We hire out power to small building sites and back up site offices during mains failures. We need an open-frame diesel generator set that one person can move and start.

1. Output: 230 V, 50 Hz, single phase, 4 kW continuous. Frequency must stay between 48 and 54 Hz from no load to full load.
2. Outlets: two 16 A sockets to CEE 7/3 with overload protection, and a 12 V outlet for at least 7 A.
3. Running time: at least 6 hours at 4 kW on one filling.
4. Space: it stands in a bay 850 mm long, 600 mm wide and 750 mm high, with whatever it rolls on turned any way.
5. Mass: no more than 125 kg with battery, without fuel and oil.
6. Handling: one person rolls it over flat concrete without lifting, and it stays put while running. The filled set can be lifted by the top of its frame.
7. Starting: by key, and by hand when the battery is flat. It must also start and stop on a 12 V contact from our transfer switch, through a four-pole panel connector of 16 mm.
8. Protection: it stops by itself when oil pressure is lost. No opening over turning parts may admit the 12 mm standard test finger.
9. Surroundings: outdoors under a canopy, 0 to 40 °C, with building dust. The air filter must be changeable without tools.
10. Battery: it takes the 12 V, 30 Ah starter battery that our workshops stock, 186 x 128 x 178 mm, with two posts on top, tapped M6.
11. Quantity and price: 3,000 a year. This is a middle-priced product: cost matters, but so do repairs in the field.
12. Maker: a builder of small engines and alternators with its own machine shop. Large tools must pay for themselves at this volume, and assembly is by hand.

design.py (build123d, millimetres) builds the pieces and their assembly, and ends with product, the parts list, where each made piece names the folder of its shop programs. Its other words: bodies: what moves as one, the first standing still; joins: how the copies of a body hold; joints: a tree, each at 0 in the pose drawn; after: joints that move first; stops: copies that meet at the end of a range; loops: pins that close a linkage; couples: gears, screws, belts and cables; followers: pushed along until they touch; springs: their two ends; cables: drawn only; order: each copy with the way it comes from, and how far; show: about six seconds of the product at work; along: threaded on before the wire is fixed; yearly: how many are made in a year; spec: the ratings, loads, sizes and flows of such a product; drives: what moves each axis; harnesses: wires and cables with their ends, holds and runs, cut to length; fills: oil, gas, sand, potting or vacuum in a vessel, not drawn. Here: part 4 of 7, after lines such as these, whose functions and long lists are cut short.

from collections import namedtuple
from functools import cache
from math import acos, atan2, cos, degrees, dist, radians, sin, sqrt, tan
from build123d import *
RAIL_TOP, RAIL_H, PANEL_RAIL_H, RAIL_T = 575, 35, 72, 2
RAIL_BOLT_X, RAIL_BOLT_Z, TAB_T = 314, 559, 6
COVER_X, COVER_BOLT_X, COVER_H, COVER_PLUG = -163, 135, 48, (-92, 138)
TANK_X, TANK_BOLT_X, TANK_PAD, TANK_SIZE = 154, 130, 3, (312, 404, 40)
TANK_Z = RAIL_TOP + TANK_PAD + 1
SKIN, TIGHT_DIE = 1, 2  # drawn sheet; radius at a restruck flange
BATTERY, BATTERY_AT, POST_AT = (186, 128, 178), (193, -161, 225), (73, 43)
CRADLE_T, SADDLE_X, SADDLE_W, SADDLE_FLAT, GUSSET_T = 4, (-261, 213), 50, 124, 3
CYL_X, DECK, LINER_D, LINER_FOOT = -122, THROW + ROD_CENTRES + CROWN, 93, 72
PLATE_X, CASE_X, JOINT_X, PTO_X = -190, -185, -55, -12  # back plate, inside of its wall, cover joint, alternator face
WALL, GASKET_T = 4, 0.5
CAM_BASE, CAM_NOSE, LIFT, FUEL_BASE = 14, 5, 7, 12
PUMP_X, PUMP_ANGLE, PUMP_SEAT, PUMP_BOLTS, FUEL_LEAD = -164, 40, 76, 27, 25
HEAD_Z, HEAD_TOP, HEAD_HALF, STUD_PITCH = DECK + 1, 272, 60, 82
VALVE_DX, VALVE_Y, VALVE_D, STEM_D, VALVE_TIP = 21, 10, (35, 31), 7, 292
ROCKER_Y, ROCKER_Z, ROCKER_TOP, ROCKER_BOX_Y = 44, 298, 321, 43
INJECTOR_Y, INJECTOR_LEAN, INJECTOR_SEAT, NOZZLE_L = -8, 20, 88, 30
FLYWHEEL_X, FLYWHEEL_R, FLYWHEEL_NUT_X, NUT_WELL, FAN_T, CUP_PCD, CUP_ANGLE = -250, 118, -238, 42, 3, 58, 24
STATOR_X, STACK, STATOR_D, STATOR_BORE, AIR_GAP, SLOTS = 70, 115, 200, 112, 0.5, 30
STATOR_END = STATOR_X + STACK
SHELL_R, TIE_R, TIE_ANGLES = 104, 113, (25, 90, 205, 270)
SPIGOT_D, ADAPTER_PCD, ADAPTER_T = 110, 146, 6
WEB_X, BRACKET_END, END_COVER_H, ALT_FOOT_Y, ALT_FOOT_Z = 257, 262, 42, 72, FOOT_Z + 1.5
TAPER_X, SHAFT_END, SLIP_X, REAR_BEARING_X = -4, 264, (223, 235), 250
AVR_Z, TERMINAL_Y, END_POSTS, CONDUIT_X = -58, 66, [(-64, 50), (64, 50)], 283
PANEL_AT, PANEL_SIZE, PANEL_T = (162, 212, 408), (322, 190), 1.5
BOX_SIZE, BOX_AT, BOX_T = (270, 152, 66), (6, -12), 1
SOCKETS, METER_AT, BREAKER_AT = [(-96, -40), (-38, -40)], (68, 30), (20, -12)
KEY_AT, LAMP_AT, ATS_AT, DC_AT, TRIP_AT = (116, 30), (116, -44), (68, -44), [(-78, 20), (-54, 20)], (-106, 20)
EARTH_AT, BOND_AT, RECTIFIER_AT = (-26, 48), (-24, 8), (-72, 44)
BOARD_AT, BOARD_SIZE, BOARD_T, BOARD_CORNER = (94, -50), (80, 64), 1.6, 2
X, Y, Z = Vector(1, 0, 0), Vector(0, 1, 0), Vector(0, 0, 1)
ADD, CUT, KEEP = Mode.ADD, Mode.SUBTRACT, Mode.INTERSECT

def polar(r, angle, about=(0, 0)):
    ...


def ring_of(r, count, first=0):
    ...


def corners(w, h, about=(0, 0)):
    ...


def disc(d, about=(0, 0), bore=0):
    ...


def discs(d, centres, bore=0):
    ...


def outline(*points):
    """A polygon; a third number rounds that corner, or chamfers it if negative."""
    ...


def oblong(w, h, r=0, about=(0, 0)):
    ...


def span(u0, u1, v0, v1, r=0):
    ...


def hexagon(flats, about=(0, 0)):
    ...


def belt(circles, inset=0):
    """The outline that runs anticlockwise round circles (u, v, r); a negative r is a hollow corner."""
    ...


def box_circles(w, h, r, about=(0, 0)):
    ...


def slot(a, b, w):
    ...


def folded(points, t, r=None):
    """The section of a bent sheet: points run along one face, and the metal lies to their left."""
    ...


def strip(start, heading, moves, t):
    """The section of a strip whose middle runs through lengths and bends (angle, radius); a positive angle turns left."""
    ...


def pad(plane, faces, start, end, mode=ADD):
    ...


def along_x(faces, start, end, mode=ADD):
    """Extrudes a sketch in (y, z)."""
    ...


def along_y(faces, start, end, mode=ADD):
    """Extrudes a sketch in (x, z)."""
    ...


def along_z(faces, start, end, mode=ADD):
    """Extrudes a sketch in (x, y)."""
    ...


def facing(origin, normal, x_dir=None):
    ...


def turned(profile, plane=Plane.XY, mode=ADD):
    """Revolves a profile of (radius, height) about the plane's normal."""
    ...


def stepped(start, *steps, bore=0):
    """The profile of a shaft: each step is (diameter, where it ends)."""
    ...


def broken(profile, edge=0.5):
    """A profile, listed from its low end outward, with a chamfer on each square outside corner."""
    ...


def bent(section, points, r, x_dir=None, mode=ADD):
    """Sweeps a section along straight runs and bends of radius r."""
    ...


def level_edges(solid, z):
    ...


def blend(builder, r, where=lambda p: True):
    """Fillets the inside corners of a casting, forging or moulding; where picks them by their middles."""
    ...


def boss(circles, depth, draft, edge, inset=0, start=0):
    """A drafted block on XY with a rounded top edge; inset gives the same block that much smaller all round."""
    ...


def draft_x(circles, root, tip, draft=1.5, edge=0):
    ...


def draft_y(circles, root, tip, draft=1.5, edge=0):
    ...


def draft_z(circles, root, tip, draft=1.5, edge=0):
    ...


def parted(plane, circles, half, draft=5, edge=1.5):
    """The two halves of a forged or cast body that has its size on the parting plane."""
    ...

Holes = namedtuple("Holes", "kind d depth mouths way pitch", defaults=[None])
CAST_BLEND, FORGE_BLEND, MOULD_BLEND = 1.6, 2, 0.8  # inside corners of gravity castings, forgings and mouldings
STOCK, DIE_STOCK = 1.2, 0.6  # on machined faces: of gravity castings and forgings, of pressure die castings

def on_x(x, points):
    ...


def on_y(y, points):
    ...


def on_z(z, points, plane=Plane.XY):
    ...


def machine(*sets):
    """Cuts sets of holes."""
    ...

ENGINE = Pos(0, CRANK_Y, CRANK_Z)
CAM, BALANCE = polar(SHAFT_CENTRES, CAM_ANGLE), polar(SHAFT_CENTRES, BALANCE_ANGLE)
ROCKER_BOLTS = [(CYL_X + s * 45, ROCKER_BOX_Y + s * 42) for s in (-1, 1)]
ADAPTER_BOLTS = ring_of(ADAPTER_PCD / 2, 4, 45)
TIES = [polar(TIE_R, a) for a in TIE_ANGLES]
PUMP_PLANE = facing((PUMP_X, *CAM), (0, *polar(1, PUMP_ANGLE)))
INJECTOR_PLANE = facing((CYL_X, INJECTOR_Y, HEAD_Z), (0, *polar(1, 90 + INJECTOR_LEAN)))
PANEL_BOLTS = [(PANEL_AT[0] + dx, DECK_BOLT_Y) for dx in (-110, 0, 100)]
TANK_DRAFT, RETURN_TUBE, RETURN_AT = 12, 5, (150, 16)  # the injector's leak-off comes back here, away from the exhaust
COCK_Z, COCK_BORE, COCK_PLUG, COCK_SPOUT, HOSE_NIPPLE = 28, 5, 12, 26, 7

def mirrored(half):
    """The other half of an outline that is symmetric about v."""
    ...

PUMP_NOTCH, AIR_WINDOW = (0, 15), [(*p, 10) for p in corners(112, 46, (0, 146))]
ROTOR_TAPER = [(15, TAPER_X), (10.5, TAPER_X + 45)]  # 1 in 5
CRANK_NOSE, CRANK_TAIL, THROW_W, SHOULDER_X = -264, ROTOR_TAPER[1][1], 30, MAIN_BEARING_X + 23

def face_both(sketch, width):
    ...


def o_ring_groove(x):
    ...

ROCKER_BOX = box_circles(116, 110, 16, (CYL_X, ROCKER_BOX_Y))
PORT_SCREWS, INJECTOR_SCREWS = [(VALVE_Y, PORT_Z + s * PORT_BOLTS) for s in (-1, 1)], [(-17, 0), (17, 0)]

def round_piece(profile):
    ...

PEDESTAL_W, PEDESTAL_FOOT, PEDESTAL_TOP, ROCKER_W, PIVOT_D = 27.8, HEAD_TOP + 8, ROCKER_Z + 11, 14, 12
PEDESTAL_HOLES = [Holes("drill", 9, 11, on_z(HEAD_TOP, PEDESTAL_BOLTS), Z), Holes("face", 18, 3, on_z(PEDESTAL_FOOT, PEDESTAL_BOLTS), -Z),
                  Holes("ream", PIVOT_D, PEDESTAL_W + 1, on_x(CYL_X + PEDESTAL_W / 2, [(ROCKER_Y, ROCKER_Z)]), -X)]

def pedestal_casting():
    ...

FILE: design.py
def make_rocker_pedestal():
    with BuildPart() as pedestal:
        add(pedestal_casting())
        along_z(oblong(PEDESTAL_W, 90, 0, (CYL_X, ROCKER_Y)), HEAD_TOP, PEDESTAL_TOP, KEEP)
        machine(*PEDESTAL_HOLES)
    return pedestal.part


CLIP_X, CLIP_GROOVE = VALVE_DX + ROCKER_W / 2 + 0.1, (9, 1.3)  # DIN 6799 9
PIVOT_SEATS = [(PIVOT_D - 0.04, -32, -13), (PIVOT_D + 0.03, -13, 13), (PIVOT_D - 0.04, 13, 32)]
ROCKER_SHAFT = broken(stepped(-32, *[seat[::2] for seat in PIVOT_SEATS]))


def make_rocker_shaft():
    with BuildPart() as shaft:
        turned(ROCKER_SHAFT, Plane.YZ)
        for s in (-1, 1):
            along_x(disc(14, bore=CLIP_GROOVE[0]), s * CLIP_X, s * (CLIP_X + CLIP_GROOVE[1]), CUT)
    return shaft.part


VALVE_ARM, ROD_ARM, PAD_R, LASH_SEAT = VALVE_Y - ROCKER_Y, CAM[0] - ROCKER_Y, ROCKER_Z - VALVE_TIP, 6
ROCKER_HOLES = [Holes("ream", PIVOT_D, ROCKER_W + 2, on_x(ROCKER_W / 2, [(0, 0)]), -X), Holes("face", 14, 4, on_z(LASH_SEAT, [(0, ROD_ARM)]), -Z), Holes("tap", 6, 14, on_z(LASH_SEAT, [(0, ROD_ARM)]), -Z)]


def rocker_forging():
    """The origin is on the shaft."""
    with BuildPart() as rocker:
        add(parted(Plane.YZ, [(0, 0, 10.5)], ROCKER_W / 2 + STOCK) + parted(Plane.YZ, [(VALVE_ARM, -3, 4), (VALVE_ARM, 2, 4)], 4.5)
            + parted(Plane.YZ, [(VALVE_ARM + 1, 2.2, 3.5), (0, -0.5, 8), (ROD_ARM - 3, 1, 3.5), (0, 0.5, 8)], 3.5))
        turned([(0, -4.6), (6, -3.6, 1), (6, LASH_SEAT + 1, 1), (0, LASH_SEAT + 2)], Plane(origin=(0, ROD_ARM)))
    return rocker.part


def make_rocker():
    with BuildPart() as rocker:
        add(rocker_forging())
        face_both(disc(24), ROCKER_W)
        along_x((span(VALVE_ARM - 4.5, VALVE_ARM + 4.5, -9, -4.6) - disc(2 * PAD_R, (VALVE_ARM, 0))).face(), -5, 5, CUT)  # the pad that bears on the valve
        machine(*ROCKER_HOLES)
    return rocker.part


def make_lash_screw():
    with BuildPart() as screw:
        turned([(0, 0), (3, 0, 2.9), (3, 23), (0, 23)])
        along_z(hexagon(3), 20, 23, CUT)
    return screw.part


DECOMPRESSOR, ROCKER_JOINT, COVER_WALL = (VALVE_Y + 2, ROCKER_Z + 10.2), HEAD_TOP + GASKET_T, 3
# along the decompression shaft, from the cylinder's axis
CAM_END, FINGER_X, BOSS_X, SEAL_X, LEVER_X, LEVER_END = VALVE_DX - 5, 30, 42, 54, HEAD_HALF + 0.2, HEAD_HALF + 9
STOP_PIN, BREATHER_AT, BREATHER_FACE = (DECOMPRESSOR[0] + 7.05, DECOMPRESSOR[1] - 7.05), (CYL_X, 300), 101
ROCKER_COVER_HOLES = [Holes("ream", 10, HEAD_HALF - BOSS_X + 1, on_x(CYL_X + HEAD_HALF, [DECOMPRESSOR]), -X), Holes("ream", 3.98, 9, on_x(CYL_X + HEAD_HALF, [STOP_PIN]), -X),
                      Holes("face", 18, 3, on_y(BREATHER_FACE, [BREATHER_AT]), -Y), Holes("tap", 10, 10, on_y(BREATHER_FACE, [BREATHER_AT]), -Y, 1)]


def rocker_box(inset):
    return Plane.XY.offset(ROCKER_JOINT) * boss(ROCKER_BOX, ROCKER_TOP - ROCKER_JOINT, 2, 6, inset, -DIE_STOCK)


def screw_cores():
    return [draft_z([(*p, 3.3)], ROCKER_JOINT - DIE_STOCK, ROCKER_TOP, 0.7) for p in ROCKER_BOLTS]


def rocker_cover_casting():
    low, roof, face = ROCKER_JOINT - DIE_STOCK, ROCKER_TOP - 1, CYL_X + HEAD_HALF + DIE_STOCK
    with BuildPart() as cover:
        add([rocker_box(0), draft_x([(*DECOMPRESSOR, 8), (*STOP_PIN, 4.5)], CYL_X + 53, face, 3), draft_z(box_circles(20, 10, 3, (CYL_X, BREATHER_FACE - 4.8)), low, BREATHER_AT[1] + 11, 1.5, 2)])
        add(rocker_box(COVER_WALL), mode=CUT)
        # screw columns and the shaft's bearing hang from the roof
        inside = [draft_z([(x, y, 6.5), (x + (x - CYL_X) / 7, y + (y - ROCKER_BOX_Y) / 7, 7.5)], roof, low, 1) for x, y in ROCKER_BOLTS]
        inside += [draft_z(box_circles(20, width, 3, (CYL_X + x + 10.4, y)), roof, z - width / 2, 1) for x, (y, z), width in ((BOSS_X, DECOMPRESSOR, 15), (BOSS_X + 5.5, STOP_PIN, 8))]
        add([solid & rocker_box(1) for solid in inside])
        add(screw_cores() + [draft_x([(*DECOMPRESSOR, 4.2)], face, CYL_X + BOSS_X + 2), draft_x([(*STOP_PIN, 1.3)], face, face - 9, 2),
                             draft_z(box_circles(7, 9, 2.5, (CYL_X + BOSS_X + 6.8, DECOMPRESSOR[0])), ROCKER_TOP, ROCKER_TOP - 5, 3, 1)], mode=CUT)
        blend(cover, 0.8, lambda p: p.Y > 40 or not CYL_X < p.X < CYL_X + 55)
    return cover.part


def make_rocker_cover():
    with BuildPart() as cover:
        add(rocker_cover_casting())
        along_z(span(CYL_X - 70, CYL_X + HEAD_HALF, -30, 120), ROCKER_JOINT, ROCKER_TOP, KEEP)
        machine(*ROCKER_COVER_HOLES)
    return cover.part


def make_rocker_gasket():
    with BuildPart() as gasket:
        along_z(belt(ROCKER_BOX), HEAD_TOP, ROCKER_JOINT)
        along_z((belt(ROCKER_BOX, 6) - [slot((x, y), (2 * x - CYL_X, 2 * y - ROCKER_BOX_Y), 15) for x, y in ROCKER_BOLTS]).face(), HEAD_TOP, ROCKER_JOINT, CUT)
        along_z(discs(7, ROCKER_BOLTS), HEAD_TOP, ROCKER_JOINT, CUT)
    return gasket.part


def make_breather():
    with BuildPart() as breather:
        along_z(hexagon(14), 0, 6)
        turned(stepped(-7, (10, 8), (13, 15)))
        along_z(disc(5), -7, 10, CUT)
    return breather.part


DECOMPRESSION_SHAFT, CAM_FLAT = broken(stepped(CAM_END, (9.95, LEVER_X), (7.97, LEVER_END))), (3, VALVE_DX + 6)
FINGER_HOLE = Holes("ream", 2.98, 11, [Vector(FINGER_X, -5, 0)], Y)
LEVER_PIN = Holes("ream", 2.98, 16, [Vector((LEVER_X + LEVER_END) / 2, 0, 7.5)], -Z)
LEVER_HUB = Holes("ream", 8, 10, [Vector(LEVER_X, 0, 0)], X)


def make_decompression_shaft():
    """Its flat clears the exhaust rocker; a quarter turn holds the valve just off its seat."""
    with BuildPart() as shaft:
        turned(DECOMPRESSION_SHAFT, Plane.YZ)
        along_x(disc(12, bore=CLIP_GROOVE[0]), BOSS_X - 0.1, BOSS_X - 0.1 - CLIP_GROOVE[1], CUT)
        o_ring_groove(SEAL_X)
        along_x(span(-6, 6, -6, -CAM_FLAT[0]), CAM_END, CAM_FLAT[1], CUT)
        machine(FINGER_HOLE, LEVER_PIN)
    return shaft.part


def lever_core():
    return draft_x([(0, 0, 3.2)], LEVER_X, LEVER_END, 3)


def lever_casting():
    with BuildPart() as lever:
        add([draft_x(circles, LEVER_X, LEVER_END, 1.3, 0.8) for circles in ([(0, 0, 7.3)], [(-27, 0, 4.8), (9, 0, 4.8)])])
        add(draft_x([(-26.5, 1.8, 1.4), (-13.5, 1.8, 1.4)], LEVER_END, LEVER_END + 11, 1.5, 1))  # thumb pad
        add([lever_core(), draft_x([(-27, 0, 2), (-11, 0, 2)], LEVER_X, LEVER_END - 2.5, 3, 1)], mode=CUT)
    return lever.part


def make_decompression_lever():
    with BuildPart() as lever:
        add(lever_casting())
        machine(LEVER_HUB, LEVER_PIN)
    return lever.part


# the return spring's long leg bears under the cover's roof, and its hook under the shaft's finger
RETURN_WIRE, RETURN_R, RETURN_PITCH, RETURN_LEGS, RETURN_ANGLES, RETURN_X = 1, 6.2, 1.2, (18.4, 7, 5.5), (100, 4 * 360 + 144), BOSS_X - 3
RETURN_END = RETURN_X - RETURN_PITCH * (RETURN_ANGLES[1] - RETURN_ANGLES[0]) / 360
RETURN_ROOTS = [polar(RETURN_R, a) for a in RETURN_ANGLES]
RETURN_TIPS = [polar(s * leg, a + 90, root) for s, leg, a, root in zip((-1, 1), RETURN_LEGS, RETURN_ANGLES, RETURN_ROOTS)]


def make_return_spring():
    with BuildPart() as spring:
        along_x(disc(2 * RETURN_R + 1.1 * RETURN_WIRE, bore=2 * RETURN_R - 1.1 * RETURN_WIRE), RETURN_END - 0.55 * RETURN_WIRE, RETURN_X + 0.55 * RETURN_WIRE)
        bent(disc(RETURN_WIRE), on_x(RETURN_X, [RETURN_TIPS[0], RETURN_ROOTS[0]]), 1.5)
        bent(disc(RETURN_WIRE), on_x(RETURN_END, [RETURN_ROOTS[1], RETURN_TIPS[1]]) + on_x(RETURN_END - RETURN_LEGS[2], RETURN_TIPS[1:]), 1.5)
    return spring.part


# ================================================================ injection
SHIM_T, PUMP_TOP, INLET_Z, INLET_L, INJECTOR_TOP, LEAK_OFF = 0.5, 128, 108, 23, 117, (-24, 4)
INLET = facing((0, 0, INLET_Z), (0, *polar(1, PUMP_ANGLE - INJECTOR_LEAN))).offset(INLET_L)  # mouth of the injector's side inlet
ROLLER_R, ROLLER_W, ROLLER_PIN, NOSE_AT = 6, 10, 5, polar(FUEL_BASE + LIFT - CAM_NOSE, FUEL_LEAD)
ROLLER_Z = NOSE_AT[0] + sqrt((CAM_NOSE + ROLLER_R) ** 2 - NOSE_AT[1] ** 2)  # the port shuts at 2 of lift, 20 degrees before top dead centre


def cone_seat(mouth):
    """The 60 degree seat of a union M12 x 1.5, ISO 2974."""
    turned([(0, -10), (PIPE_BORE / 2, -10), (PIPE_BORE / 2, -5.06), PIPE_HEAD[2], (0, PIPE_HEAD[2][1])], mouth, CUT)


def pump_flange(start, end):
    along_z(belt([(0, -PUMP_BOLTS, 8), (0.5, 0, 17), (0, PUMP_BOLTS, 8), (-0.5, 0, 17)]), start, end)
    along_z(discs(6.6, [(0, -PUMP_BOLTS), (0, PUMP_BOLTS)]), start, end, CUT)

def make_pump_shim():
    with BuildPart() as shim:
        pump_flange(PUMP_SEAT, PUMP_SEAT + SHIM_T)
        along_z([disc(26.5), disc(9, PUMP_NOTCH)], PUMP_SEAT, PUMP_SEAT + SHIM_T, CUT)
    return shim.part


def make_injection_pump():
    """z runs from the camshaft's axis."""
    with BuildPart() as pump:
        pump_flange(PUMP_SEAT + SHIM_T, PUMP_SEAT + SHIM_T + 9)
        turned(stepped(25, (21, 26), (18.9, 32), (21, 38), (25.9, 106), (12, PUMP_TOP)))
        along_z(hexagon(17), 106, 116)
        along_x(disc(HOSE_NIPPLE, (0, 97)), 0, 30)  # fuel inlet
        along_z(disc(16), 25, 56, CUT)
        cone_seat(Plane.XY.offset(PUMP_TOP))
    return pump.part


def make_pump_plunger():
    """Its tappet carries the roller in a fork."""
    fork = [(2.5, ROLLER_Z - 4), (9, ROLLER_Z + 3), (9, ROLLER_Z + 30)]
    with BuildPart() as plunger:
        along_z(disc(15.95), fork[0][1], fork[2][1])
        along_x(outline(*fork, *mirrored(fork)), -9, 9, KEEP)
        along_z(oblong(ROLLER_W + 0.2, 18), fork[0][1], ROLLER_Z + ROLLER_R + 0.5, CUT)
        along_x(disc(ROLLER_PIN, (0, ROLLER_Z)), -7, 7)
    return plunger.part


def make_pump_control():
    """The collar that turns the plunger's helix."""
    with BuildPart() as collar:
        along_z(disc(22), 26.05, 31.95)
        along_y(disc(4, (0, 29)), 0, 19)
        along_z(disc(19), 26, 32, CUT)
    return collar.part


INJECTOR_FLANGE = (INJECTOR_SEAT + 1, INJECTOR_SEAT + 9)  # clear of the head, so that its bolts press the nozzle on the copper washer


def make_injector():
    with BuildPart() as injector:
        turned(stepped(0, (7, NOZZLE_L), (17, INJECTOR_TOP)))
        pad(INLET, disc(12), -INLET_L, 0)
        along_z(belt([(-17, 0, 7), (0, -0.5, 11), (17, 0, 7), (0, 0.5, 11)]), *INJECTOR_FLANGE)
        along_z(discs(6.6, INJECTOR_SCREWS), *INJECTOR_FLANGE, CUT)
        along_z(disc(6), INJECTOR_TOP, INJECTOR_TOP - 8, CUT)
        cone_seat(INLET)
    return injector.part


def make_return_banjo():
    with BuildPart() as banjo:
        turned(stepped(-6, (6, 0), (12, 2 * LEAK_OFF[1])))
        along_z(hexagon(10), 2 * LEAK_OFF[1], 2 * LEAK_OFF[1] + 4)
        along_x(disc(RETURN_TUBE, (0, LEAK_OFF[1])), 0, LEAK_OFF[0])
    return banjo.part


PIPE_D, PIPE_BORE, PIPE_BEND = 6, 2, 9
PIPE_HEAD = [(PIPE_BORE / 2, -3), (4.5 - 4 * tan(radians(30)), -3), (4.5, 1), (4.5, 3), (PIPE_BORE / 2, 3)]  # from the union's mouth
PIPE_ENDS = (PUMP_PLANE.offset(PUMP_TOP), Plane(INJECTOR_PLANE.location * INLET.location))


def injection_line():
    out, over, side = PIPE_ENDS[0].offset(20).origin, PIPE_ENDS[1].offset(16).origin, CYL_X + HEAD_HALF + 26
    return [PIPE_ENDS[0].origin, out, (out.X, 150, 200), (side, 112, 290), (side, over.Y, over.Z), over, PIPE_ENDS[1].origin]


def make_injection_pipe():
    """Its ends are headed once the nuts are on."""
    with BuildPart() as pipe:
        bent(disc(PIPE_D, bore=PIPE_BORE), injection_line(), PIPE_BEND)
        for mouth in PIPE_ENDS:
            turned(PIPE_HEAD, mouth)
    return pipe.part


PIPE_STAY_T = 2


def pipe_clip_plane():
    """The face on which the pipe's clip is screwed, beside the rocker cover's bolt."""
    a, b = (Vector(p) for p in injection_line()[3:5])
    way, (reach, height) = (b - a).normalized(), clip_loop(PIPE_D)
    screw = a - X.cross(way) * reach - X * height
    return Plane(origin=screw + way * ((ROCKER_BOLTS[1][1] - screw.Y) / way.Y), x_dir=way, z_dir=X)


def make_pipe_stay():
    (x, y), screw, top = ROCKER_BOLTS[1], pipe_clip_plane().origin, ROCKER_TOP + PIPE_STAY_T
    with BuildPart() as stay:
        along_y(folded([(screw.X, top - 30), (screw.X, top), (x, top)], PIPE_STAY_T), y - 9, y + 9)
        along_z(disc(18, (x, y)), ROCKER_TOP, top)
        along_z(disc(6.6, (x, y)), ROCKER_TOP, top, CUT)
        pad(pipe_clip_plane(), disc(5.5), 0, -PIPE_STAY_T, CUT)
    return stay.part


# ================================================================ alternator, about the crank axis
SPIGOT_L, WRAP_T, END_TURNS, LINER_T = 4, 0.8, 30, 0.3
ADAPTER_MOUTH, ADAPTER_PARTING, ADAPTER_LUGS, TIE_LUG = STATOR_X + SPIGOT_L, STATOR_X - 8, TIE_ANGLES + (160, 340), 28
ADAPTER_ROOM = [(0, PTO_X + ADAPTER_T), (92.5, PTO_X + ADAPTER_T, 3), (95.3, 45.5), (97, 49), (97.6, STATOR_X + DIE_STOCK), (0, STATOR_X + DIE_STOCK)]
ADAPTER_BORES = [(SPIGOT_D / 2, PTO_X, -0.5), (130, PTO_X), (130, ADAPTER_MOUTH), (STATOR_D / 2, ADAPTER_MOUTH, -0.5), (STATOR_D / 2, STATOR_X), (SPIGOT_D / 2, STATOR_X)]
TIE_SCREWS = Holes("tap", 8, TIE_LUG + 3, on_x(ADAPTER_PARTING, [polar(TIE_R, a) for a in ADAPTER_LUGS]), -X)


def tie_lugs(angles, root, tip):
    add([draft_x(circles, root, tip, 1) for a in angles for circles in ([(*polar(TIE_R, a), 8)], [(*polar(r, a), 3) for r in (SHELL_R - 5, TIE_R)])])


def spigot_core(mouth, shoulder):
    """The stator's seat as it is cast."""
    out = DIE_STOCK if mouth > shoulder else -DIE_STOCK
    return draft_x([(0, 0, STATOR_D / 2 - 0.8)], mouth + out, shoulder + out, 3)


def adapter_cores():
    face, floor = PTO_X - DIE_STOCK, PTO_X + ADAPTER_T
    return ([draft_x([(0, 0, SPIGOT_D / 2 - 0.8)], floor, face, 3)] + [draft_x([(*p, 4.5)], floor, face, 3) for p in ADAPTER_BOLTS]
            + [draft_x([(*polar(TIE_R, a), 2.4)], ADAPTER_PARTING, ADAPTER_PARTING - TIE_LUG, 1.6) for a in ADAPTER_LUGS])


def adapter_vents():  # the fan's air leaves here
    return [draft_y(box_circles(28, 7, 2, (15, z)), s * 103, s * 78, 2.5) for s in (-1, 1) for z in range(-39, 40, 13)]


def adapter_casting():
    face, mouth = PTO_X - DIE_STOCK, ADAPTER_MOUTH + DIE_STOCK
    with BuildPart() as adapter:
        turned([(0, face), (96, face, 6), (99, 44), (SHELL_R - 0.4, 48, 2), (SHELL_R, ADAPTER_PARTING), (SHELL_R - 0.4, mouth), (0, mouth)], Plane.YZ)
        tie_lugs(ADAPTER_LUGS, ADAPTER_PARTING, ADAPTER_PARTING - TIE_LUG)
        turned(ADAPTER_ROOM, Plane.YZ, CUT)
        add([spigot_core(ADAPTER_MOUTH, STATOR_X)] + adapter_cores(), mode=CUT)
        add(adapter_vents(), mode=CUT)
    return adapter.part


def make_adapter():
    with BuildPart() as adapter:
        add(adapter_casting())
        turned(ADAPTER_BORES, Plane.YZ, KEEP)
        machine(TIE_SCREWS)
    return adapter.part


SLOT, SLOT_ANGLES, SLOT_WEDGE = [(61, 0, 3.2), (72, 0, 4.3)], range(0, 360, 360 // SLOTS), [(58.1, 1.3), (58.1, -1.3), (59.5, -2.8), (59.5, 2.8)]
CORE_D = STATOR_D - 0.1
SLOT_FLARE, SLOT_CUFF = 90 - degrees(acos((SLOT[1][2] - SLOT[0][2]) / (SLOT[1][0] - SLOT[0][0]))), 4


def in_slots(section):
    return [Rot(0, 0, a) * section for a in SLOT_ANGLES]


def make_stator_core(stock=0):
    with BuildPart() as core:
        along_x(disc(CORE_D + 2 * stock, bore=STATOR_BORE), 0, STACK)
        along_x(in_slots(belt(SLOT)) + in_slots(span(55, 60, -1.25, 1.25)), 0, STACK, CUT)
    return core.part


def make_slot_liner():
    (near, _, small), (far, _, large) = SLOT
    leg = (far - near) * cos(radians(SLOT_FLARE))
    with BuildPart() as liner:
        along_x(strip(polar(small - LINER_T / 2, -90 - SLOT_FLARE, (near, 0)), -SLOT_FLARE, [leg, (180 + 2 * SLOT_FLARE, large - LINER_T / 2), leg], LINER_T), -SLOT_CUFF, STACK + SLOT_CUFF)
    return liner.part


def make_slot_wedge():
    with BuildPart() as wedge:
        along_x(outline(*SLOT_WEDGE), -SLOT_CUFF, STACK + SLOT_CUFF)
    return wedge.part


def make_stator_winding():  # 140 turns in 20 slots give 230 V at 9 mWb; field supply, sensing and 12 V lie in the other 10
    with BuildPart() as winding:
        along_x(in_slots(belt([(62.6, 0, 3.35), SLOT[1]], LINER_T)), -8, STACK + 8)
        for near, far in ((-8, -END_TURNS), (STACK + 8, STACK + END_TURNS)):
            turned([(57.5, near), (82, near, 5), (82, far, 9), (57.5, far, 9)], Plane.YZ)
    return winding.part


def make_stator_wrap():
    with BuildPart() as wrap:
        along_x(disc(STATOR_D + 2 * WRAP_T, bore=STATOR_D), SPIGOT_L + 0.2, STACK - SPIGOT_L - 0.2)
    return wrap.part


POLE_W, SHOE_W, SHOE_Z, ROTOR_SEAT_D, COIL_Z, COIL_BUILD, FORMER_T, FORMER_PEGS = 52, 84, 34, 30, 17.6, 17, 3, ring_of(42, 2, 90)
POLE_MAGNET, POLE_MAGNET_Z = (50, 12, 4), 50
FAN_SEAT, ALT_FAN_R, SLIP_W, SLIP_BORE, HUB_BORE = (40, 7, 22), 86, 8, 38, 25
SOCKET_TAPER = [(ROTOR_TAPER[0][0] - (x - TAPER_X) / 10, x) for x in (TAPER_X + 5, CRANK_TAIL + 3)]
ROTOR_SHAFT = broken([SOCKET_TAPER[0], *stepped(TAPER_X + 5, (FAN_SEAT[0] + 0.1, FAN_SEAT[2]), (44, 48), (32, STATOR_X),
    (ROTOR_SEAT_D + 0.08, STATOR_END), (HUB_BORE + 0.08, REAR_BEARING_X), (20.01, SHAFT_END), bore=11)[1:]])
ROTOR_SHAFT[-1:] = [(5.5, SHAFT_END), (5.5, CRANK_TAIL + 3), SOCKET_TAPER[1]]


def make_rotor_shaft():  # knurled under fan, core and slip ring hub
    with BuildPart() as shaft:
        turned(ROTOR_SHAFT, Plane.YZ)
    return shaft.part


def make_rotor_core():  # two salient poles
    _, w, h = POLE_MAGNET
    with BuildPart() as core:
        along_x(disc(STATOR_BORE - 2 * AIR_GAP, bore=ROTOR_SEAT_D), 0, STACK)
        for s in (-1, 1):
            along_x([span(s * POLE_W / 2, s * 60, -SHOE_Z, SHOE_Z), span(s * SHOE_W / 2, s * 60, -50, 50)], 0, STACK, CUT)
            along_x([oblong(w + 0.2, h + 0.1, 0, (0, s * (POLE_MAGNET_Z + h / 2 + 0.05))), span(1 - w / 2, w / 2 - 1, s * POLE_MAGNET_Z, s * 60)], 0, STACK, CUT)  # its lips hold the magnets
        along_x(discs(4, FORMER_PEGS), 0, STACK, CUT)
    return core.part


def make_pole_magnet():  # two in each pole give 7 % of the flux, 5 V peak at the AVR, from which it builds up
    with BuildPart() as magnet:
        along_z(oblong(*POLE_MAGNET[:2]), 0, POLE_MAGNET[2])
    return magnet.part


def make_pole_liner():
    with BuildPart() as liner:
        along_x(folded([(SHOE_W / 2, SHOE_Z), (POLE_W / 2, SHOE_Z), (POLE_W / 2, -SHOE_Z), (SHOE_W / 2, -SHOE_Z)], LINER_T), 0, STACK)
    return liner.part


def make_coil_former():
    """Sits on each end of the rotor core; its shelves hold the coils' ends against spinning out."""
    shelf = SHOE_Z - LINER_T + 1.4
    with BuildPart() as former:
        add([draft_x(box_circles(POLE_W, 96, 11), 0, FORMER_T, 1, 2.7), draft_x([(0, 0, COIL_Z - 0.3)], 1, FORMER_T + COIL_BUILD, 0.6)])
        add([draft_x([(-20, s * shelf, 1.2), (20, s * shelf, 1.2)], 1, FORMER_T + COIL_BUILD, 0.6) for s in (-1, 1)] + [draft_x([(*p, 1.9)], 0, -5, 1) for p in FORMER_PEGS])
        add([draft_x([(y, s * (shelf + 0.3), 0.8), (y, s * 44, 0.8)], 1, FORMER_T + COIL_BUILD - 4, 0.6) for s in (-1, 1) for y in (-12, 12)])
        add(draft_x([(0, 0, 16.1)], 0, FORMER_T + COIL_BUILD, 0.6), mode=CUT)
        blend(former, MOULD_BLEND, lambda p: p.X > 1)
    return former.part


def make_field_coil():
    eye = box_circles(STACK + 2 * FORMER_T, POLE_W + 2 * LINER_T, FORMER_T, (STACK / 2, 0))
    with BuildPart() as coil:
        along_z(belt(eye, -COIL_BUILD), COIL_Z, SHOE_Z - LINER_T)
        along_z(belt(eye), COIL_Z, SHOE_Z, CUT)
        chamfer([e for z in (COIL_Z, SHOE_Z - LINER_T) for e in level_edges(coil.part, z)], MOULD_BLEND)
    return coil.part


def fan_moulding():
    d, front, back = FAN_SEAT
    with BuildPart() as fan:
        turned([(d / 2 - 0.6, front), (ALT_FAN_R, front), (ALT_FAN_R, front + FAN_T), (d / 2 + 4.2, front + FAN_T, 1.5), (d / 2 + 3.8, back), (d / 2 - 0.3, back)], Plane.YZ)
        add([draft_x([(*polar(r, a), 0.9) for r in (50, ALT_FAN_R - 2)], front + FAN_T, 33, 0.8) for a in range(0, 360, 24)])
        blend(fan, MOULD_BLEND)
    return fan.part


def make_alternator_fan():
    d, front, back = FAN_SEAT
    with BuildPart() as fan:
        add(fan_moulding())
        along_x(disc(d), front, back, CUT)
    return fan.part


SLIP_HUB = stepped(SLIP_X[0] - 3, (42, SLIP_X[0]), (SLIP_BORE - 0.08, SLIP_X[1] + SLIP_W + 1), bore=HUB_BORE)


def hub_moulding():
    """The leads lie in its two grooves, under the rings."""
    low, high = SLIP_HUB[0][1], SLIP_HUB[-1][1]
    with BuildPart() as hub:
        add([draft_x([(0, 0, 20.9)], low, SLIP_X[0], 1), draft_x([(0, 0, SLIP_BORE / 2 + 0.4)], low, high, 1)])
        add([draft_x([(0, 0, HUB_BORE / 2 - 0.8)], low, high, 1)] + [draft_x([(0, s * 18, 2), (0, s * 23, 2)], high, low, 1) for s in (-1, 1)], mode=CUT)
    return hub.part


def make_slip_ring_hub():
    with BuildPart() as hub:
        add(hub_moulding())
        turned(SLIP_HUB, Plane.YZ, KEEP)
    return hub.part


SLIP_RING = stepped(0, (44, SLIP_W), bore=SLIP_BORE)


def make_slip_ring():
    return round_piece(SLIP_RING)


BRUSH_SCREWS, BRUSH_TABS, AVR_SCREWS = [(-20, 48), (20, 48)], [(0, 38), (0, 48)], [(-50, AVR_Z), (50, AVR_Z)]
TERMINAL_SCREWS, TERMINALS, BRACKET_EARTH = [(TERMINAL_Y, -34), (TERMINAL_Y, 34)], [(TERMINAL_Y, z) for z in (-21, -7, 7, 21)], (42, 48)
BRACKET_MOUTH, BRACKET_PARTING, POST_END, ALT_FOOT_T = STATOR_END - SPIGOT_L, SADDLE_X[1] - 20, BRACKET_END + END_COVER_H - SKIN, 7
ALTERNATOR_FEET, WEB_SCREWS = [(SADDLE_X[1], s * ALT_FOOT_Y) for s in (-1, 1)], BRUSH_SCREWS + AVR_SCREWS + TERMINAL_SCREWS + [BRACKET_EARTH]
BRACKET_BORES = [(STATOR_D / 2, BRACKET_MOUTH, -0.5), (170, BRACKET_MOUTH), (170, POST_END), (23.51, POST_END), (23.51, STATOR_END), (STATOR_D / 2, STATOR_END)]  # 6204 seat H7: its outer ring floats
BRACKET_HOLES = [Holes("face", 220, 3, on_z(ALT_FOOT_Z, [(SADDLE_X[1], 0)]), Z), Holes("drill", 11, ALT_FOOT_T + 2, on_z(ALT_FOOT_Z, ALTERNATOR_FEET), Z),
                 Holes("tap", 5, 15, on_x(BRACKET_END, WEB_SCREWS), -X), Holes("tap", 5, 13, on_x(POST_END, END_POSTS), -X)]


def bracket_cores():
    """Bearing seat, windows for brushes, air and leads, and screw holes."""
    windows = [box_circles(24, 43, 3, (0, 53)), box_circles(48, 64, 10, (-62, 2)), box_circles(16, 56, 6, (41, 0)), [(-34, 74, 12)], [(34, 74, 12)]]
    return ([draft_x([(0, 0, 22.5)], REAR_BEARING_X - 2, SHAFT_END + 2, 2)] + [draft_x(window, WEB_X, BRACKET_END, 4) for window in windows]
            + [draft_x([(*p, 1.4)], WEB_X - 6, BRACKET_END, 2.5) for p in WEB_SCREWS])


def bracket_casting():
    mouth, parting, toe, sole = BRACKET_MOUTH - DIE_STOCK, BRACKET_PARTING, ALT_FOOT_Y + 14, ALT_FOOT_Z - 0.3
    with BuildPart() as bracket:
        turned([(0, mouth), (SHELL_R - 0.4, mouth), (SHELL_R, parting), (SHELL_R - 1, BRACKET_END, 0.8), (0, BRACKET_END)], Plane.YZ)
        for tip in (parting - 8, parting + 8):
            tie_lugs(TIE_ANGLES, parting, tip)
            add([draft_x([(*p, 4.4)], tip, parting, 3) for p in TIES], mode=CUT)
        foot = [(51.5, sole + 1.5, 1.5), (toe - 1.5, sole + 1.5, 1.5), (toe - 1.5, sole + ALT_FOOT_T - 1.5, 1.5), (57, sole + ALT_FOOT_T + 2, -2), (53.5, -85, 1.5), (51.5, -85, 1.5)]
        gusset = [(54, sole + 3, 2), (toe - 3, sole + 3, 2), (toe - 8, -62, 2), (54, -84, 2)]
        add([draft_x(side, parting, parting + length, 0.8) for circles, length in ((foot, 40), (gusset, 4)) for side in (circles, mirrored(circles))])
        turned([(0, mouth), (98.5, mouth), (97, WEB_X, 2), (0, WEB_X)], Plane.YZ, CUT)
        add([draft_x([(0, 0, 28.5)], root, tip, 2) for root, tip in ((WEB_X, REAR_BEARING_X - 2), (BRACKET_END, SHAFT_END + 2))]
            + [draft_x([(*p, 5)], WEB_X, WEB_X - 6, 3) for p in WEB_SCREWS] + [draft_x([(*p, 4.6)], BRACKET_END, POST_END, 0.8) for p in END_POSTS])
        add([spigot_core(BRACKET_MOUTH, STATOR_END)] + bracket_cores() + [draft_x([(*p, 1.8)], WEB_X, WEB_X + 16, 2.5, 1) for p in END_POSTS], mode=CUT)
        blend(bracket, 0.7, lambda p: p.X > WEB_X - 1 or p.X < STATOR_END or p.Z > -60 or abs(p.Y) < 9)
    return bracket.part


def make_rear_bracket():
    with BuildPart() as bracket:
        add(bracket_casting())
        turned(BRACKET_BORES, Plane.YZ, KEEP)
        machine(*BRACKET_HOLES)
    return bracket.part


BLADE_L, TERMINAL_X = 8, BRACKET_END + 10


def blades(centres):
    """Tabs for push-on terminals 6.3."""
    return [oblong(6.3, 0.8, 0, centre) for centre in centres]


def make_brush_holder():  # with two sprung carbon brushes
    with BuildPart() as holder:
        along_x(span(-8, 8, 32, 54, 2), SLIP_X[0] - 2, BRACKET_END + 3)
        along_x(slot(*BRUSH_SCREWS, 12), BRACKET_END, BRACKET_END + 3)
        along_z([oblong(5, 8, 0, (x + 4, 0)) for x in SLIP_X], 22, 32)
        along_x(blades(BRUSH_TABS), BRACKET_END + 3, BRACKET_END + 3 + BLADE_L)
        along_x(discs(5.5, BRUSH_SCREWS), BRACKET_END, BRACKET_END + 3, CUT)
    return holder.part


def make_terminal_block():  # four studs M5
    with BuildPart() as block:
        along_x(slot(*TERMINAL_SCREWS, 14), BRACKET_END, BRACKET_END + 3)
        along_x(oblong(18, 56, 2, (TERMINAL_Y, 0)), BRACKET_END, TERMINAL_X)
        along_x(discs(5, TERMINALS) + [oblong(18, 1.5, 0, (TERMINAL_Y, z)) for z in (-14, 0, 14)], TERMINAL_X, TERMINAL_X + 10)
        along_x(discs(5.5, TERMINAL_SCREWS), BRACKET_END, BRACKET_END + 3, CUT)
    return block.part


AVR_SIZE, AVR_SEAT = (84, 44, 16), 5.5
AVR_BOARD = (AVR_SIZE[0] - 5, AVR_SIZE[1] - 5)


def make_avr_case():
    l, w, h = AVR_SIZE
    ears = [(y, 0) for y, _ in AVR_SCREWS]
    with BuildPart() as case:
        along_z(slot(*ears, 14), 0, 3)
        add(draft_z(box_circles(l, w, 4), 0, h, 0.8))
        add(draft_z(box_circles(l - 4, w - 4, 2), h, 2, 0.8), mode=CUT)
        add([draft_z([(x, y, 0.7), (x, y * 1.15, 0.7)], 2, AVR_SEAT, 1) for x, y in corners(l - 12, w - 9)])  # the board lies on these ribs
        blend(case, MOULD_BLEND)
        along_z(discs(5.5, ears), 0, 3, CUT)
    return case.part


def make_avr_board():
    with BuildPart() as board:
        along_z(oblong(*AVR_BOARD, BOARD_CORNER), 0, BOARD_T)
    return board.part


END_COVER_R, GROMMET_D = SHELL_R - 2, 24
VENT_W, END_VENTS = 6, [((s * 10, z), (s * 54, z)) for s in (-1, 1) for z in range(-72, 37, 12)]  # air inlet; the lowest slot lets a driver reach the voltage trimmer


def end_cover_form(inset):
    r, h = END_COVER_R - inset, END_COVER_H - inset
    return Solid.revolve(Plane.XZ * outline((0, 0), (r, 0), (r, h, 8 - inset), (0, h)), 360, Axis.Z)


def make_end_cover():
    base, end = Plane.YZ.offset(BRACKET_END), BRACKET_END + END_COVER_H
    with BuildPart() as cover:
        add(base * end_cover_form(0))
        add(base * end_cover_form(SKIN), mode=CUT)
        along_x([slot(*vent, VENT_W) for vent in END_VENTS] + discs(5.5, END_POSTS), end - 2, end, CUT)
        along_z(disc(GROMMET_D, (CONDUIT_X, 0)), END_COVER_R - 4, END_COVER_R + 1, CUT)
    return cover.part


# ================================================================ control panel; z = 0 is its face
BOX_SCREWS = corners(BOX_SIZE[0] + 16, BOX_SIZE[1] - 30, BOX_AT)
SOCKET_SCREWS = [p for centre in SOCKETS for p in corners(38, 38, centre)]
BOX_FLOOR = -PANEL_T - BOX_SIZE[2] + BOX_T
RAIL_SCREWS = [(BREAKER_AT[0] + dx, BREAKER_AT[1]) for dx in (-24, 24)]
BOARD_HOLES = (BOARD_SIZE[0] - 10, BOARD_SIZE[1] - 10)
BOARD_SCREWS = corners(*BOARD_HOLES, BOARD_AT)
PANEL_STAY = (PANEL_AT[0] - RAIL_BOLT_X, -82)
DIN_H, RECTIFIER_H = 7.5, 11
SOCKET_BACK, METER_BACK, KEY_BACK, LAMP_BACK, ATS_BACK, POST_BACK, TRIP_BACK = -32, -42, -34, -24, -16, -12, -27
SOCKET_PINS, METER_PINS, TRIP_PINS, RECTIFIER_PINS = [(-9.5, -8), (9.5, -8), (0, 8)], [(-8, 0), (8, 0)], [(0, -8), (0, 8)], corners(18, 18)
OUTPUT_ENTRY, LOOM_ENTRY = facing((-12, 46, BOX_FLOOR), Z), facing((BOX_AT[0] + BOX_SIZE[0] / 2 - BOX_T, -6, -40), -X)


def make_control_panel():
    w, h = PANEL_SIZE
    with BuildPart() as panel:
        along_x(folded([(h / 2 - PANEL_T, 20), (h / 2 - PANEL_T, 0), (-h / 2 + PANEL_T, 0), (-h / 2 + PANEL_T, 12)], PANEL_T), -w / 2, w / 2)
        along_y(discs(6.6, [(PANEL_AT[0] - x, y - PANEL_AT[1]) for x, y in PANEL_BOLTS]), h / 2 - 3, h / 2, CUT)
        along_z([oblong(45, 45, 0, METER_AT), oblong(37, 46, 0, BREAKER_AT), disc(22.5, KEY_AT)], 0, -PANEL_T, CUT)  # cutout 45, modular window, 22 mm hole
        along_z(discs(44, SOCKETS) + [disc(16.2, ATS_AT), disc(6.6, PANEL_STAY)] + discs(6, [EARTH_AT, BOND_AT]) + discs(10.2, DC_AT + [LAMP_AT, TRIP_AT]), 0, -PANEL_T, CUT)
        along_z(discs(4.5, BOX_SCREWS) + discs(2.7, SOCKET_SCREWS), 0, -PANEL_T, CUT)
    return panel.part


def make_control_box():
    (w, h, depth), (u, v), rim = BOX_SIZE, BOX_AT, -PANEL_T
    floor = rim - depth
    with BuildPart() as box:
        along_y(folded([(u - w / 2 - 15, rim - BOX_T), (u - w / 2, rim - BOX_T), (u - w / 2, floor), (u + w / 2, floor), (u + w / 2, rim - BOX_T), (u + w / 2 + 15, rim - BOX_T)], BOX_T), v - h / 2 + 2, v + h / 2 - 2)
        along_x(folded([(v - h / 2, rim), (v - h / 2, floor), (v + h / 2, floor), (v + h / 2, rim)], BOX_T), u - w / 2 + 2, u + w / 2 - 2)
        along_z(discs(3.2, BOX_SCREWS), rim, rim - BOX_T, CUT)
        along_z(discs(3.2, RAIL_SCREWS + [RECTIFIER_AT]) + discs(4.2, BOARD_SCREWS), floor, floor + BOX_T, CUT)
        for entry in (OUTPUT_ENTRY, LOOM_ENTRY):
            pad(entry, disc(GROMMET_D), -BOX_T, 0, CUT)
    return box.part


def make_controller_board():
    with BuildPart() as board:
        along_z(oblong(*BOARD_SIZE, BOARD_CORNER), 0, BOARD_T)
        along_z(discs(3.2, corners(*BOARD_HOLES)), 0, BOARD_T, CUT)
    return board.part


def make_din_rail():  # DIN rail 35 x 7.5
    with BuildPart() as rail:
        along_x(folded([(-17.5, DIN_H - 1), (-13.5, DIN_H - 1), (-13.5, 0), (13.5, 0), (13.5, DIN_H - 1), (17.5, DIN_H - 1)], 1, 0.8), -30, 30)
        along_z(discs(5.3, [(-24, 0), (24, 0)]), 0, 1, CUT)
    return rail.part


def make_breaker():
    """Two modules on a DIN foot; z = 0 lies on the rail's lips."""
    with BuildPart() as breaker:
        along_x([span(-41, 41, -5, 44), span(-22.5, 22.5, 44, 63)], -17.8, 17.8)
        along_x([span(-17.65, 17.65, -1.1, 0), outline((-16.5, 0), (-16.5, -2), (-17.8, -5), (17.8, -5), (16.5, -2), (16.5, 0))], -18, 18, CUT)
        along_x(disc(16.1, (0, 60)), -15, 15, CUT)
        for s in (-1, 1):  # terminal mouths
            along_y([oblong(8, 8, 0, (x, 20)) for x in (-9, 9)], s * 41, s * 31, CUT)
    return breaker.part


def make_breaker_toggle():
    with BuildPart() as toggle:
        along_x([disc(16), slot((0, 0), polar(16, 120), 5)], -14.9, 14.9)
    return toggle.part


def make_socket():
    """16 A, two poles and side earth: pins 4.8 at 19."""
    with BuildPart() as socket:
        along_z(oblong(50, 50, 4), 0, 4)
        along_z(disc(43), SOCKET_BACK, 7)
        along_z(discs(5, SOCKET_PINS), SOCKET_BACK, SOCKET_BACK + 10, CUT)  # screw terminals
        along_z(disc(38.5), 7, -10.5, CUT)
        along_z(discs(5.5, [(-9.5, 0), (9.5, 0)]), -10, -30, CUT)
        along_z(discs(4, corners(38, 38)), 0, 4, CUT)
    return socket.part


def make_voltmeter():  # meter 48
    with BuildPart() as meter:
        along_z(oblong(48, 48, 2), 0, 5)
        along_z(oblong(44.8, 44.8), 0, METER_BACK)
        along_z(blades(METER_PINS), METER_BACK, METER_BACK - BLADE_L)
        along_z(oblong(40, 40, 1), 4, 5, CUT)
        along_z([Pos(15, -15) * Rot(0, 0, 90 + 3 * k) * span(29 if k % 5 else 26, 32, -0.2, 0.2) for k in range(31)], 3.8, 4, CUT)  # a tick at every 10 V
        along_z(belt([(15, -15, 3), (-10, -15, 0.3)]), 4, 4.6)  # pointer
    return meter.part


def panel_device(profile, bore=0, depth=0):
    with BuildPart() as device:
        turned(profile)
        if bore:
            along_z(disc(bore), -depth, 30, CUT)
    return device.part


def make_key_switch():  # 22 mm device
    return panel_device(stepped(5, (30, 0), (22, KEY_BACK)), 12, 15)


def make_ignition_key():
    with BuildPart() as key:
        along_z(disc(11.94), -15, 5)
        along_x(outline((-4, 5), (4, 5), (11, 11, 3), (11, 22, 4), (-11, 22, 4), (-11, 11, 3)), -1.5, 1.5)
    return key.part


def make_oil_lamp():
    return panel_device(stepped(6, (10, 3), (14, 0), (10, LAMP_BACK)))


def make_ats_socket():
    return panel_device(stepped(10, (16, 2), (22, 0), (16, ATS_BACK)), 13, 0.5)


def make_dc_terminal():
    return panel_device(stepped(20, (13, 4), (16, 0), (10, POST_BACK), (4, POST_BACK - 8)))


def make_dc_breaker():
    with BuildPart() as breaker:
        turned(stepped(-PANEL_T, (10, 8), (6, 14)))
        along_z(oblong(14, 28, 1), -PANEL_T, TRIP_BACK)
        along_z(blades(TRIP_PINS), TRIP_BACK, TRIP_BACK - BLADE_L)
    return breaker.part


def make_rectifier():
    with BuildPart() as bridge:
        along_z(oblong(28.5, 28.5, 3), 0, RECTIFIER_H)
        along_z(blades(RECTIFIER_PINS), RECTIFIER_H, RECTIFIER_H + BLADE_L)
        along_z(disc(5.3), 0, RECTIFIER_H, CUT)
    return bridge.part


CONDUIT_D, CUFF_L, OUTPUT_D, LOOM_D = 18.2, 12, 11, 8


def grommet(bore):
    return stepped(-3, (29, -BOX_T), (GROMMET_D, 0), (26, 2), bore=bore)


def make_loom_grommet():
    return round_piece(grommet(LOOM_D))


def make_grommet():
    """Its lip grips the wires, and its cuff takes the conduit's end."""
    with BuildPart() as bush:
        turned(grommet(OUTPUT_D))
        along_z(disc(CONDUIT_D + 4, bore=CONDUIT_D), -3, -CUFF_L)
    return bush.part


# ================================================================ fittings of the wiring
FUSE_L, PLUG_L, LUG_L = 76, 44, 12


def make_fuse_holder():
    with BuildPart() as holder:
        turned([(0, 0), (5.5, 0, 1), (5.5, 6), (7.5, 7), (7.5, FUSE_L - 7), (5.5, FUSE_L - 6), (5.5, FUSE_L, 1), (0, FUSE_L)])
        along_x(span(6, 10, 10, FUSE_L - 10, 1), -1.5, 1.5)  # hinge of its two halves
        along_x([span(6, 10, z, z + 2.5, 0.5) for z in (6, FUSE_L - 8.5)], -1.5, 1.5)  # catches
    return holder.part


def make_plug_pair():
    """Two-way blade housings, mated."""
    with BuildPart() as pair:
        along_z(oblong(15, 10, 1), 0, PLUG_L)
        along_z(oblong(19, 12, 1), 0, 14)
        along_z(oblong(23, 15, 1), 12, 31)
        along_z([span(s * 9, s * 12.5, -2, 2) for s in (-1, 1)], 4, 31)  # guide ribs
        along_z(span(-4, 4, 6, 10, 1), 18, 36)  # latch
    return pair.part


def make_battery_lug():  # lug M6
    with BuildPart() as lug:
        along_z(disc(8), 0, LUG_L)
        along_x(belt([(0, LUG_L, 3.5), (0, LUG_L + 11, 7)]), -0.8, 0.8)
        along_x(disc(6.4, (0, LUG_L + 11)), -1, 1, CUT)
    return lug.part


LEAD_D, TAG_SIZE, TAG_T = 8, (29, 34), 0.4


def make_lead_tag():
    """A flag label, wrapped round the lead and stuck to itself."""
    reach, length = TAG_SIZE
    with BuildPart() as tag:
        along_z([disc(LEAD_D + 2 * TAG_T), span(0, LEAD_D / 2 + reach, -TAG_T, TAG_T)], -length / 2, length / 2)
        along_z(disc(LEAD_D), -length, length, CUT)
    return tag.part


BOOT_TAIL = facing((*polar(12, 215), 3.5), (*polar(1, 212), 0.62), Z)  # the battery's lead leaves the solenoid's stud here


def make_terminal_boot():
    with BuildPart() as boot:
        turned([(0, 3), (11, 3), (11, 18, 4), (0, 18)])
        turned([(0, -4), (12, -4), (8, 12), (6.5, 30), (0, 30)], BOOT_TAIL)
        along_z(disc(100), -20, 3, CUT)
        along_z(disc(14.4), 3, 15, CUT)
        turned([(0, -5), (7, -5), (5, 30), (0, 30)], BOOT_TAIL, CUT)
    return boot.part


# ================================================================ standard parts
WASHER_T, TOOTHED_T, SEALING_T = 1.6, 0.7, 1.3
HEX = {6: (10, 14, 6), 8: (13, 17, 8), 10: (15, 21, 10), 12: (16, 22, 10)}  # flange bolts and nuts: across flats, flange, height


def flange_head(d):
    flats, flange, height = HEX[d]
    along_z(hexagon(flats), 0, height)
    turned([(0, 0), (flats * 0.6, 0), (flats * 0.6, height - 0.8), (flats * 0.47, height), (0, height)], mode=KEEP)
    turned([(0, 0), (flange / 2, 0), (flange / 2, 1), (flats * 0.45, 2.2), (0, 2.2)])


@cache
def flange_bolt(d, length):
    with BuildPart() as bolt:
        flange_head(d)
        along_z(disc(d), 0, -length)
    return bolt.part


@cache
def flange_nut(d):
    with BuildPart() as nut:
        flange_head(d)
        along_z(disc(d), 0, 20, CUT)
    return nut.part


@cache
def hex_bolt(d, length, flats, height):
    with BuildPart() as bolt:
        along_z(hexagon(flats), 0, height)
        along_z(disc(d), 0, -length)
    return bolt.part


@cache
def hex_nut(d, flats, height):
    with BuildPart() as nut:
        along_z(hexagon(flats), 0, height)
        along_z(disc(d), 0, height, CUT)
    return nut.part


def lock_nut(d, flats, height, overall):
    with BuildPart() as nut:
        along_z(hexagon(flats), 0, height)
        turned([(0, height), (0.47 * flats, height), (0.47 * flats, overall, 0.07 * flats), (0, overall)])
        along_z(disc(d), 0, overall, CUT)
    return nut.part


@cache
def pan_screw(d, length, head, height):
    with BuildPart() as screw:
        turned([(0, -length), (d / 2, -length), (d / 2, 0), (head / 2, 0), (head / 2, height, height / 2), (0, height)])
        along_z([oblong(d, d / 5), oblong(d / 5, d)], height / 3, height, CUT)
    return screw.part


@cache
def cap_screw(d, length, head, key):
    with BuildPart() as screw:
        turned(stepped(-length, (d, 0), (head, d)))
        along_z(hexagon(key), d / 2, d, CUT)
    return screw.part


@cache
def sleeve(outside, bore, length):
    with BuildPart() as ring:
        along_z(disc(outside, bore=bore), 0, length)
    return ring.part


def bearing_ring(outside, bore, length, corner):
    return round_piece([(bore / 2, 0, corner), (outside / 2, 0), (outside / 2, length), (bore / 2, length, corner)])


def split_ring(outside, bore, height, gap):
    with BuildPart() as ring:
        along_z(disc(outside, bore=bore), 0, height)
        along_z(span(0, outside, -gap / 2, gap / 2), 0, height, CUT)
    return ring.part


def dowel(d, length):
    return round_piece(broken(stepped(0, (d, length)), d / 10))


def set_screw():
    with BuildPart() as screw:
        along_z(disc(6), -6, 0)
        along_z(hexagon(3), -2.5, 0, CUT)
    return screw.part


def o_ring(bore, cord):
    return Solid.make_torus((bore + cord) / 2, cord / 2)


def union_nut():
    with BuildPart() as nut:
        along_z(hexagon(17), -9, 6)
        turned(stepped(-9, (12, PIPE_HEAD[-1][1]), (6.4, 6)), mode=CUT)
    return nut.part


@cache
def clinch_nut():
    with BuildPart() as nut:
        turned(stepped(-0.9, (8.7, 0), (11, 4), bore=6))
    return nut.part


@cache
def e_clip(groove, outside, thickness):
    with BuildPart() as clip:
        along_z(disc(outside, bore=groove), 0, thickness)
        along_z(span(0, outside, -0.42 * groove, 0.42 * groove), 0, thickness, CUT)
    return clip.part


CLIP_EAR, CLIP_REACH, FEED_HOSE, RETURN_HOSE, LEAD_GRIP, LOOM_GRIP = 1.6, 10, 10, 7, 3, 6


def clip_loop(d):
    """The middle of a P-clip's loop, from its screw."""
    return CLIP_REACH + d / 2, CLIP_EAR + d / 2


def p_clip(d):
    with BuildPart() as clip:
        along_x(disc(d + 2 * CLIP_EAR - 0.2, clip_loop(d)), -6, 6)
        along_z(outline((-6, -6, 5), (6, -6, 5), (6, clip_loop(d)[0]), (-6, clip_loop(d)[0])), 0, CLIP_EAR)
        along_x(disc(d, clip_loop(d)), -6, 6, CUT)
        along_z(disc(5.3), 0, CLIP_EAR, CUT)
    return clip.part


def wing_nut():
    with BuildPart() as nut:
        turned([(0, 0), (6, 0), (4.8, 7.8), (0, 7.8)])
        for s in (-1, 1):
            along_y(outline((s * 4, 2), (s * 11, 6), (s * 16, 15.6, 2), (s * 8, 15.6, 2), (s * 4, 7.8)), -1.2, 1.2)
        along_z(disc(6), 0, 8, CUT)
    return nut.part


# ================================================================ where the pieces stand
def at(x, y, z, way=Z, x_dir=None):
    return facing((x, y, z), way, x_dir).location


def unit_x(x, points=((0, 0),), way=X):
    """Places on the power unit whose z runs along the crank."""
    return [ENGINE * at(x, y, z, way) for y, z in points]


def unit_y(y, points, way):
    return [ENGINE * at(x, y, z, way) for x, z in points]


def upon(base, z, points=((0, 0),), way=Z):
    return [base * at(x, y, z, way) for x, y in points]


FLOOR = Pos(0, 0, 0)
TANK, COVER, TRAY = Pos(TANK_X, 0, TANK_Z), Pos(COVER_X, 0, RAIL_TOP), Pos(*BATTERY_AT)
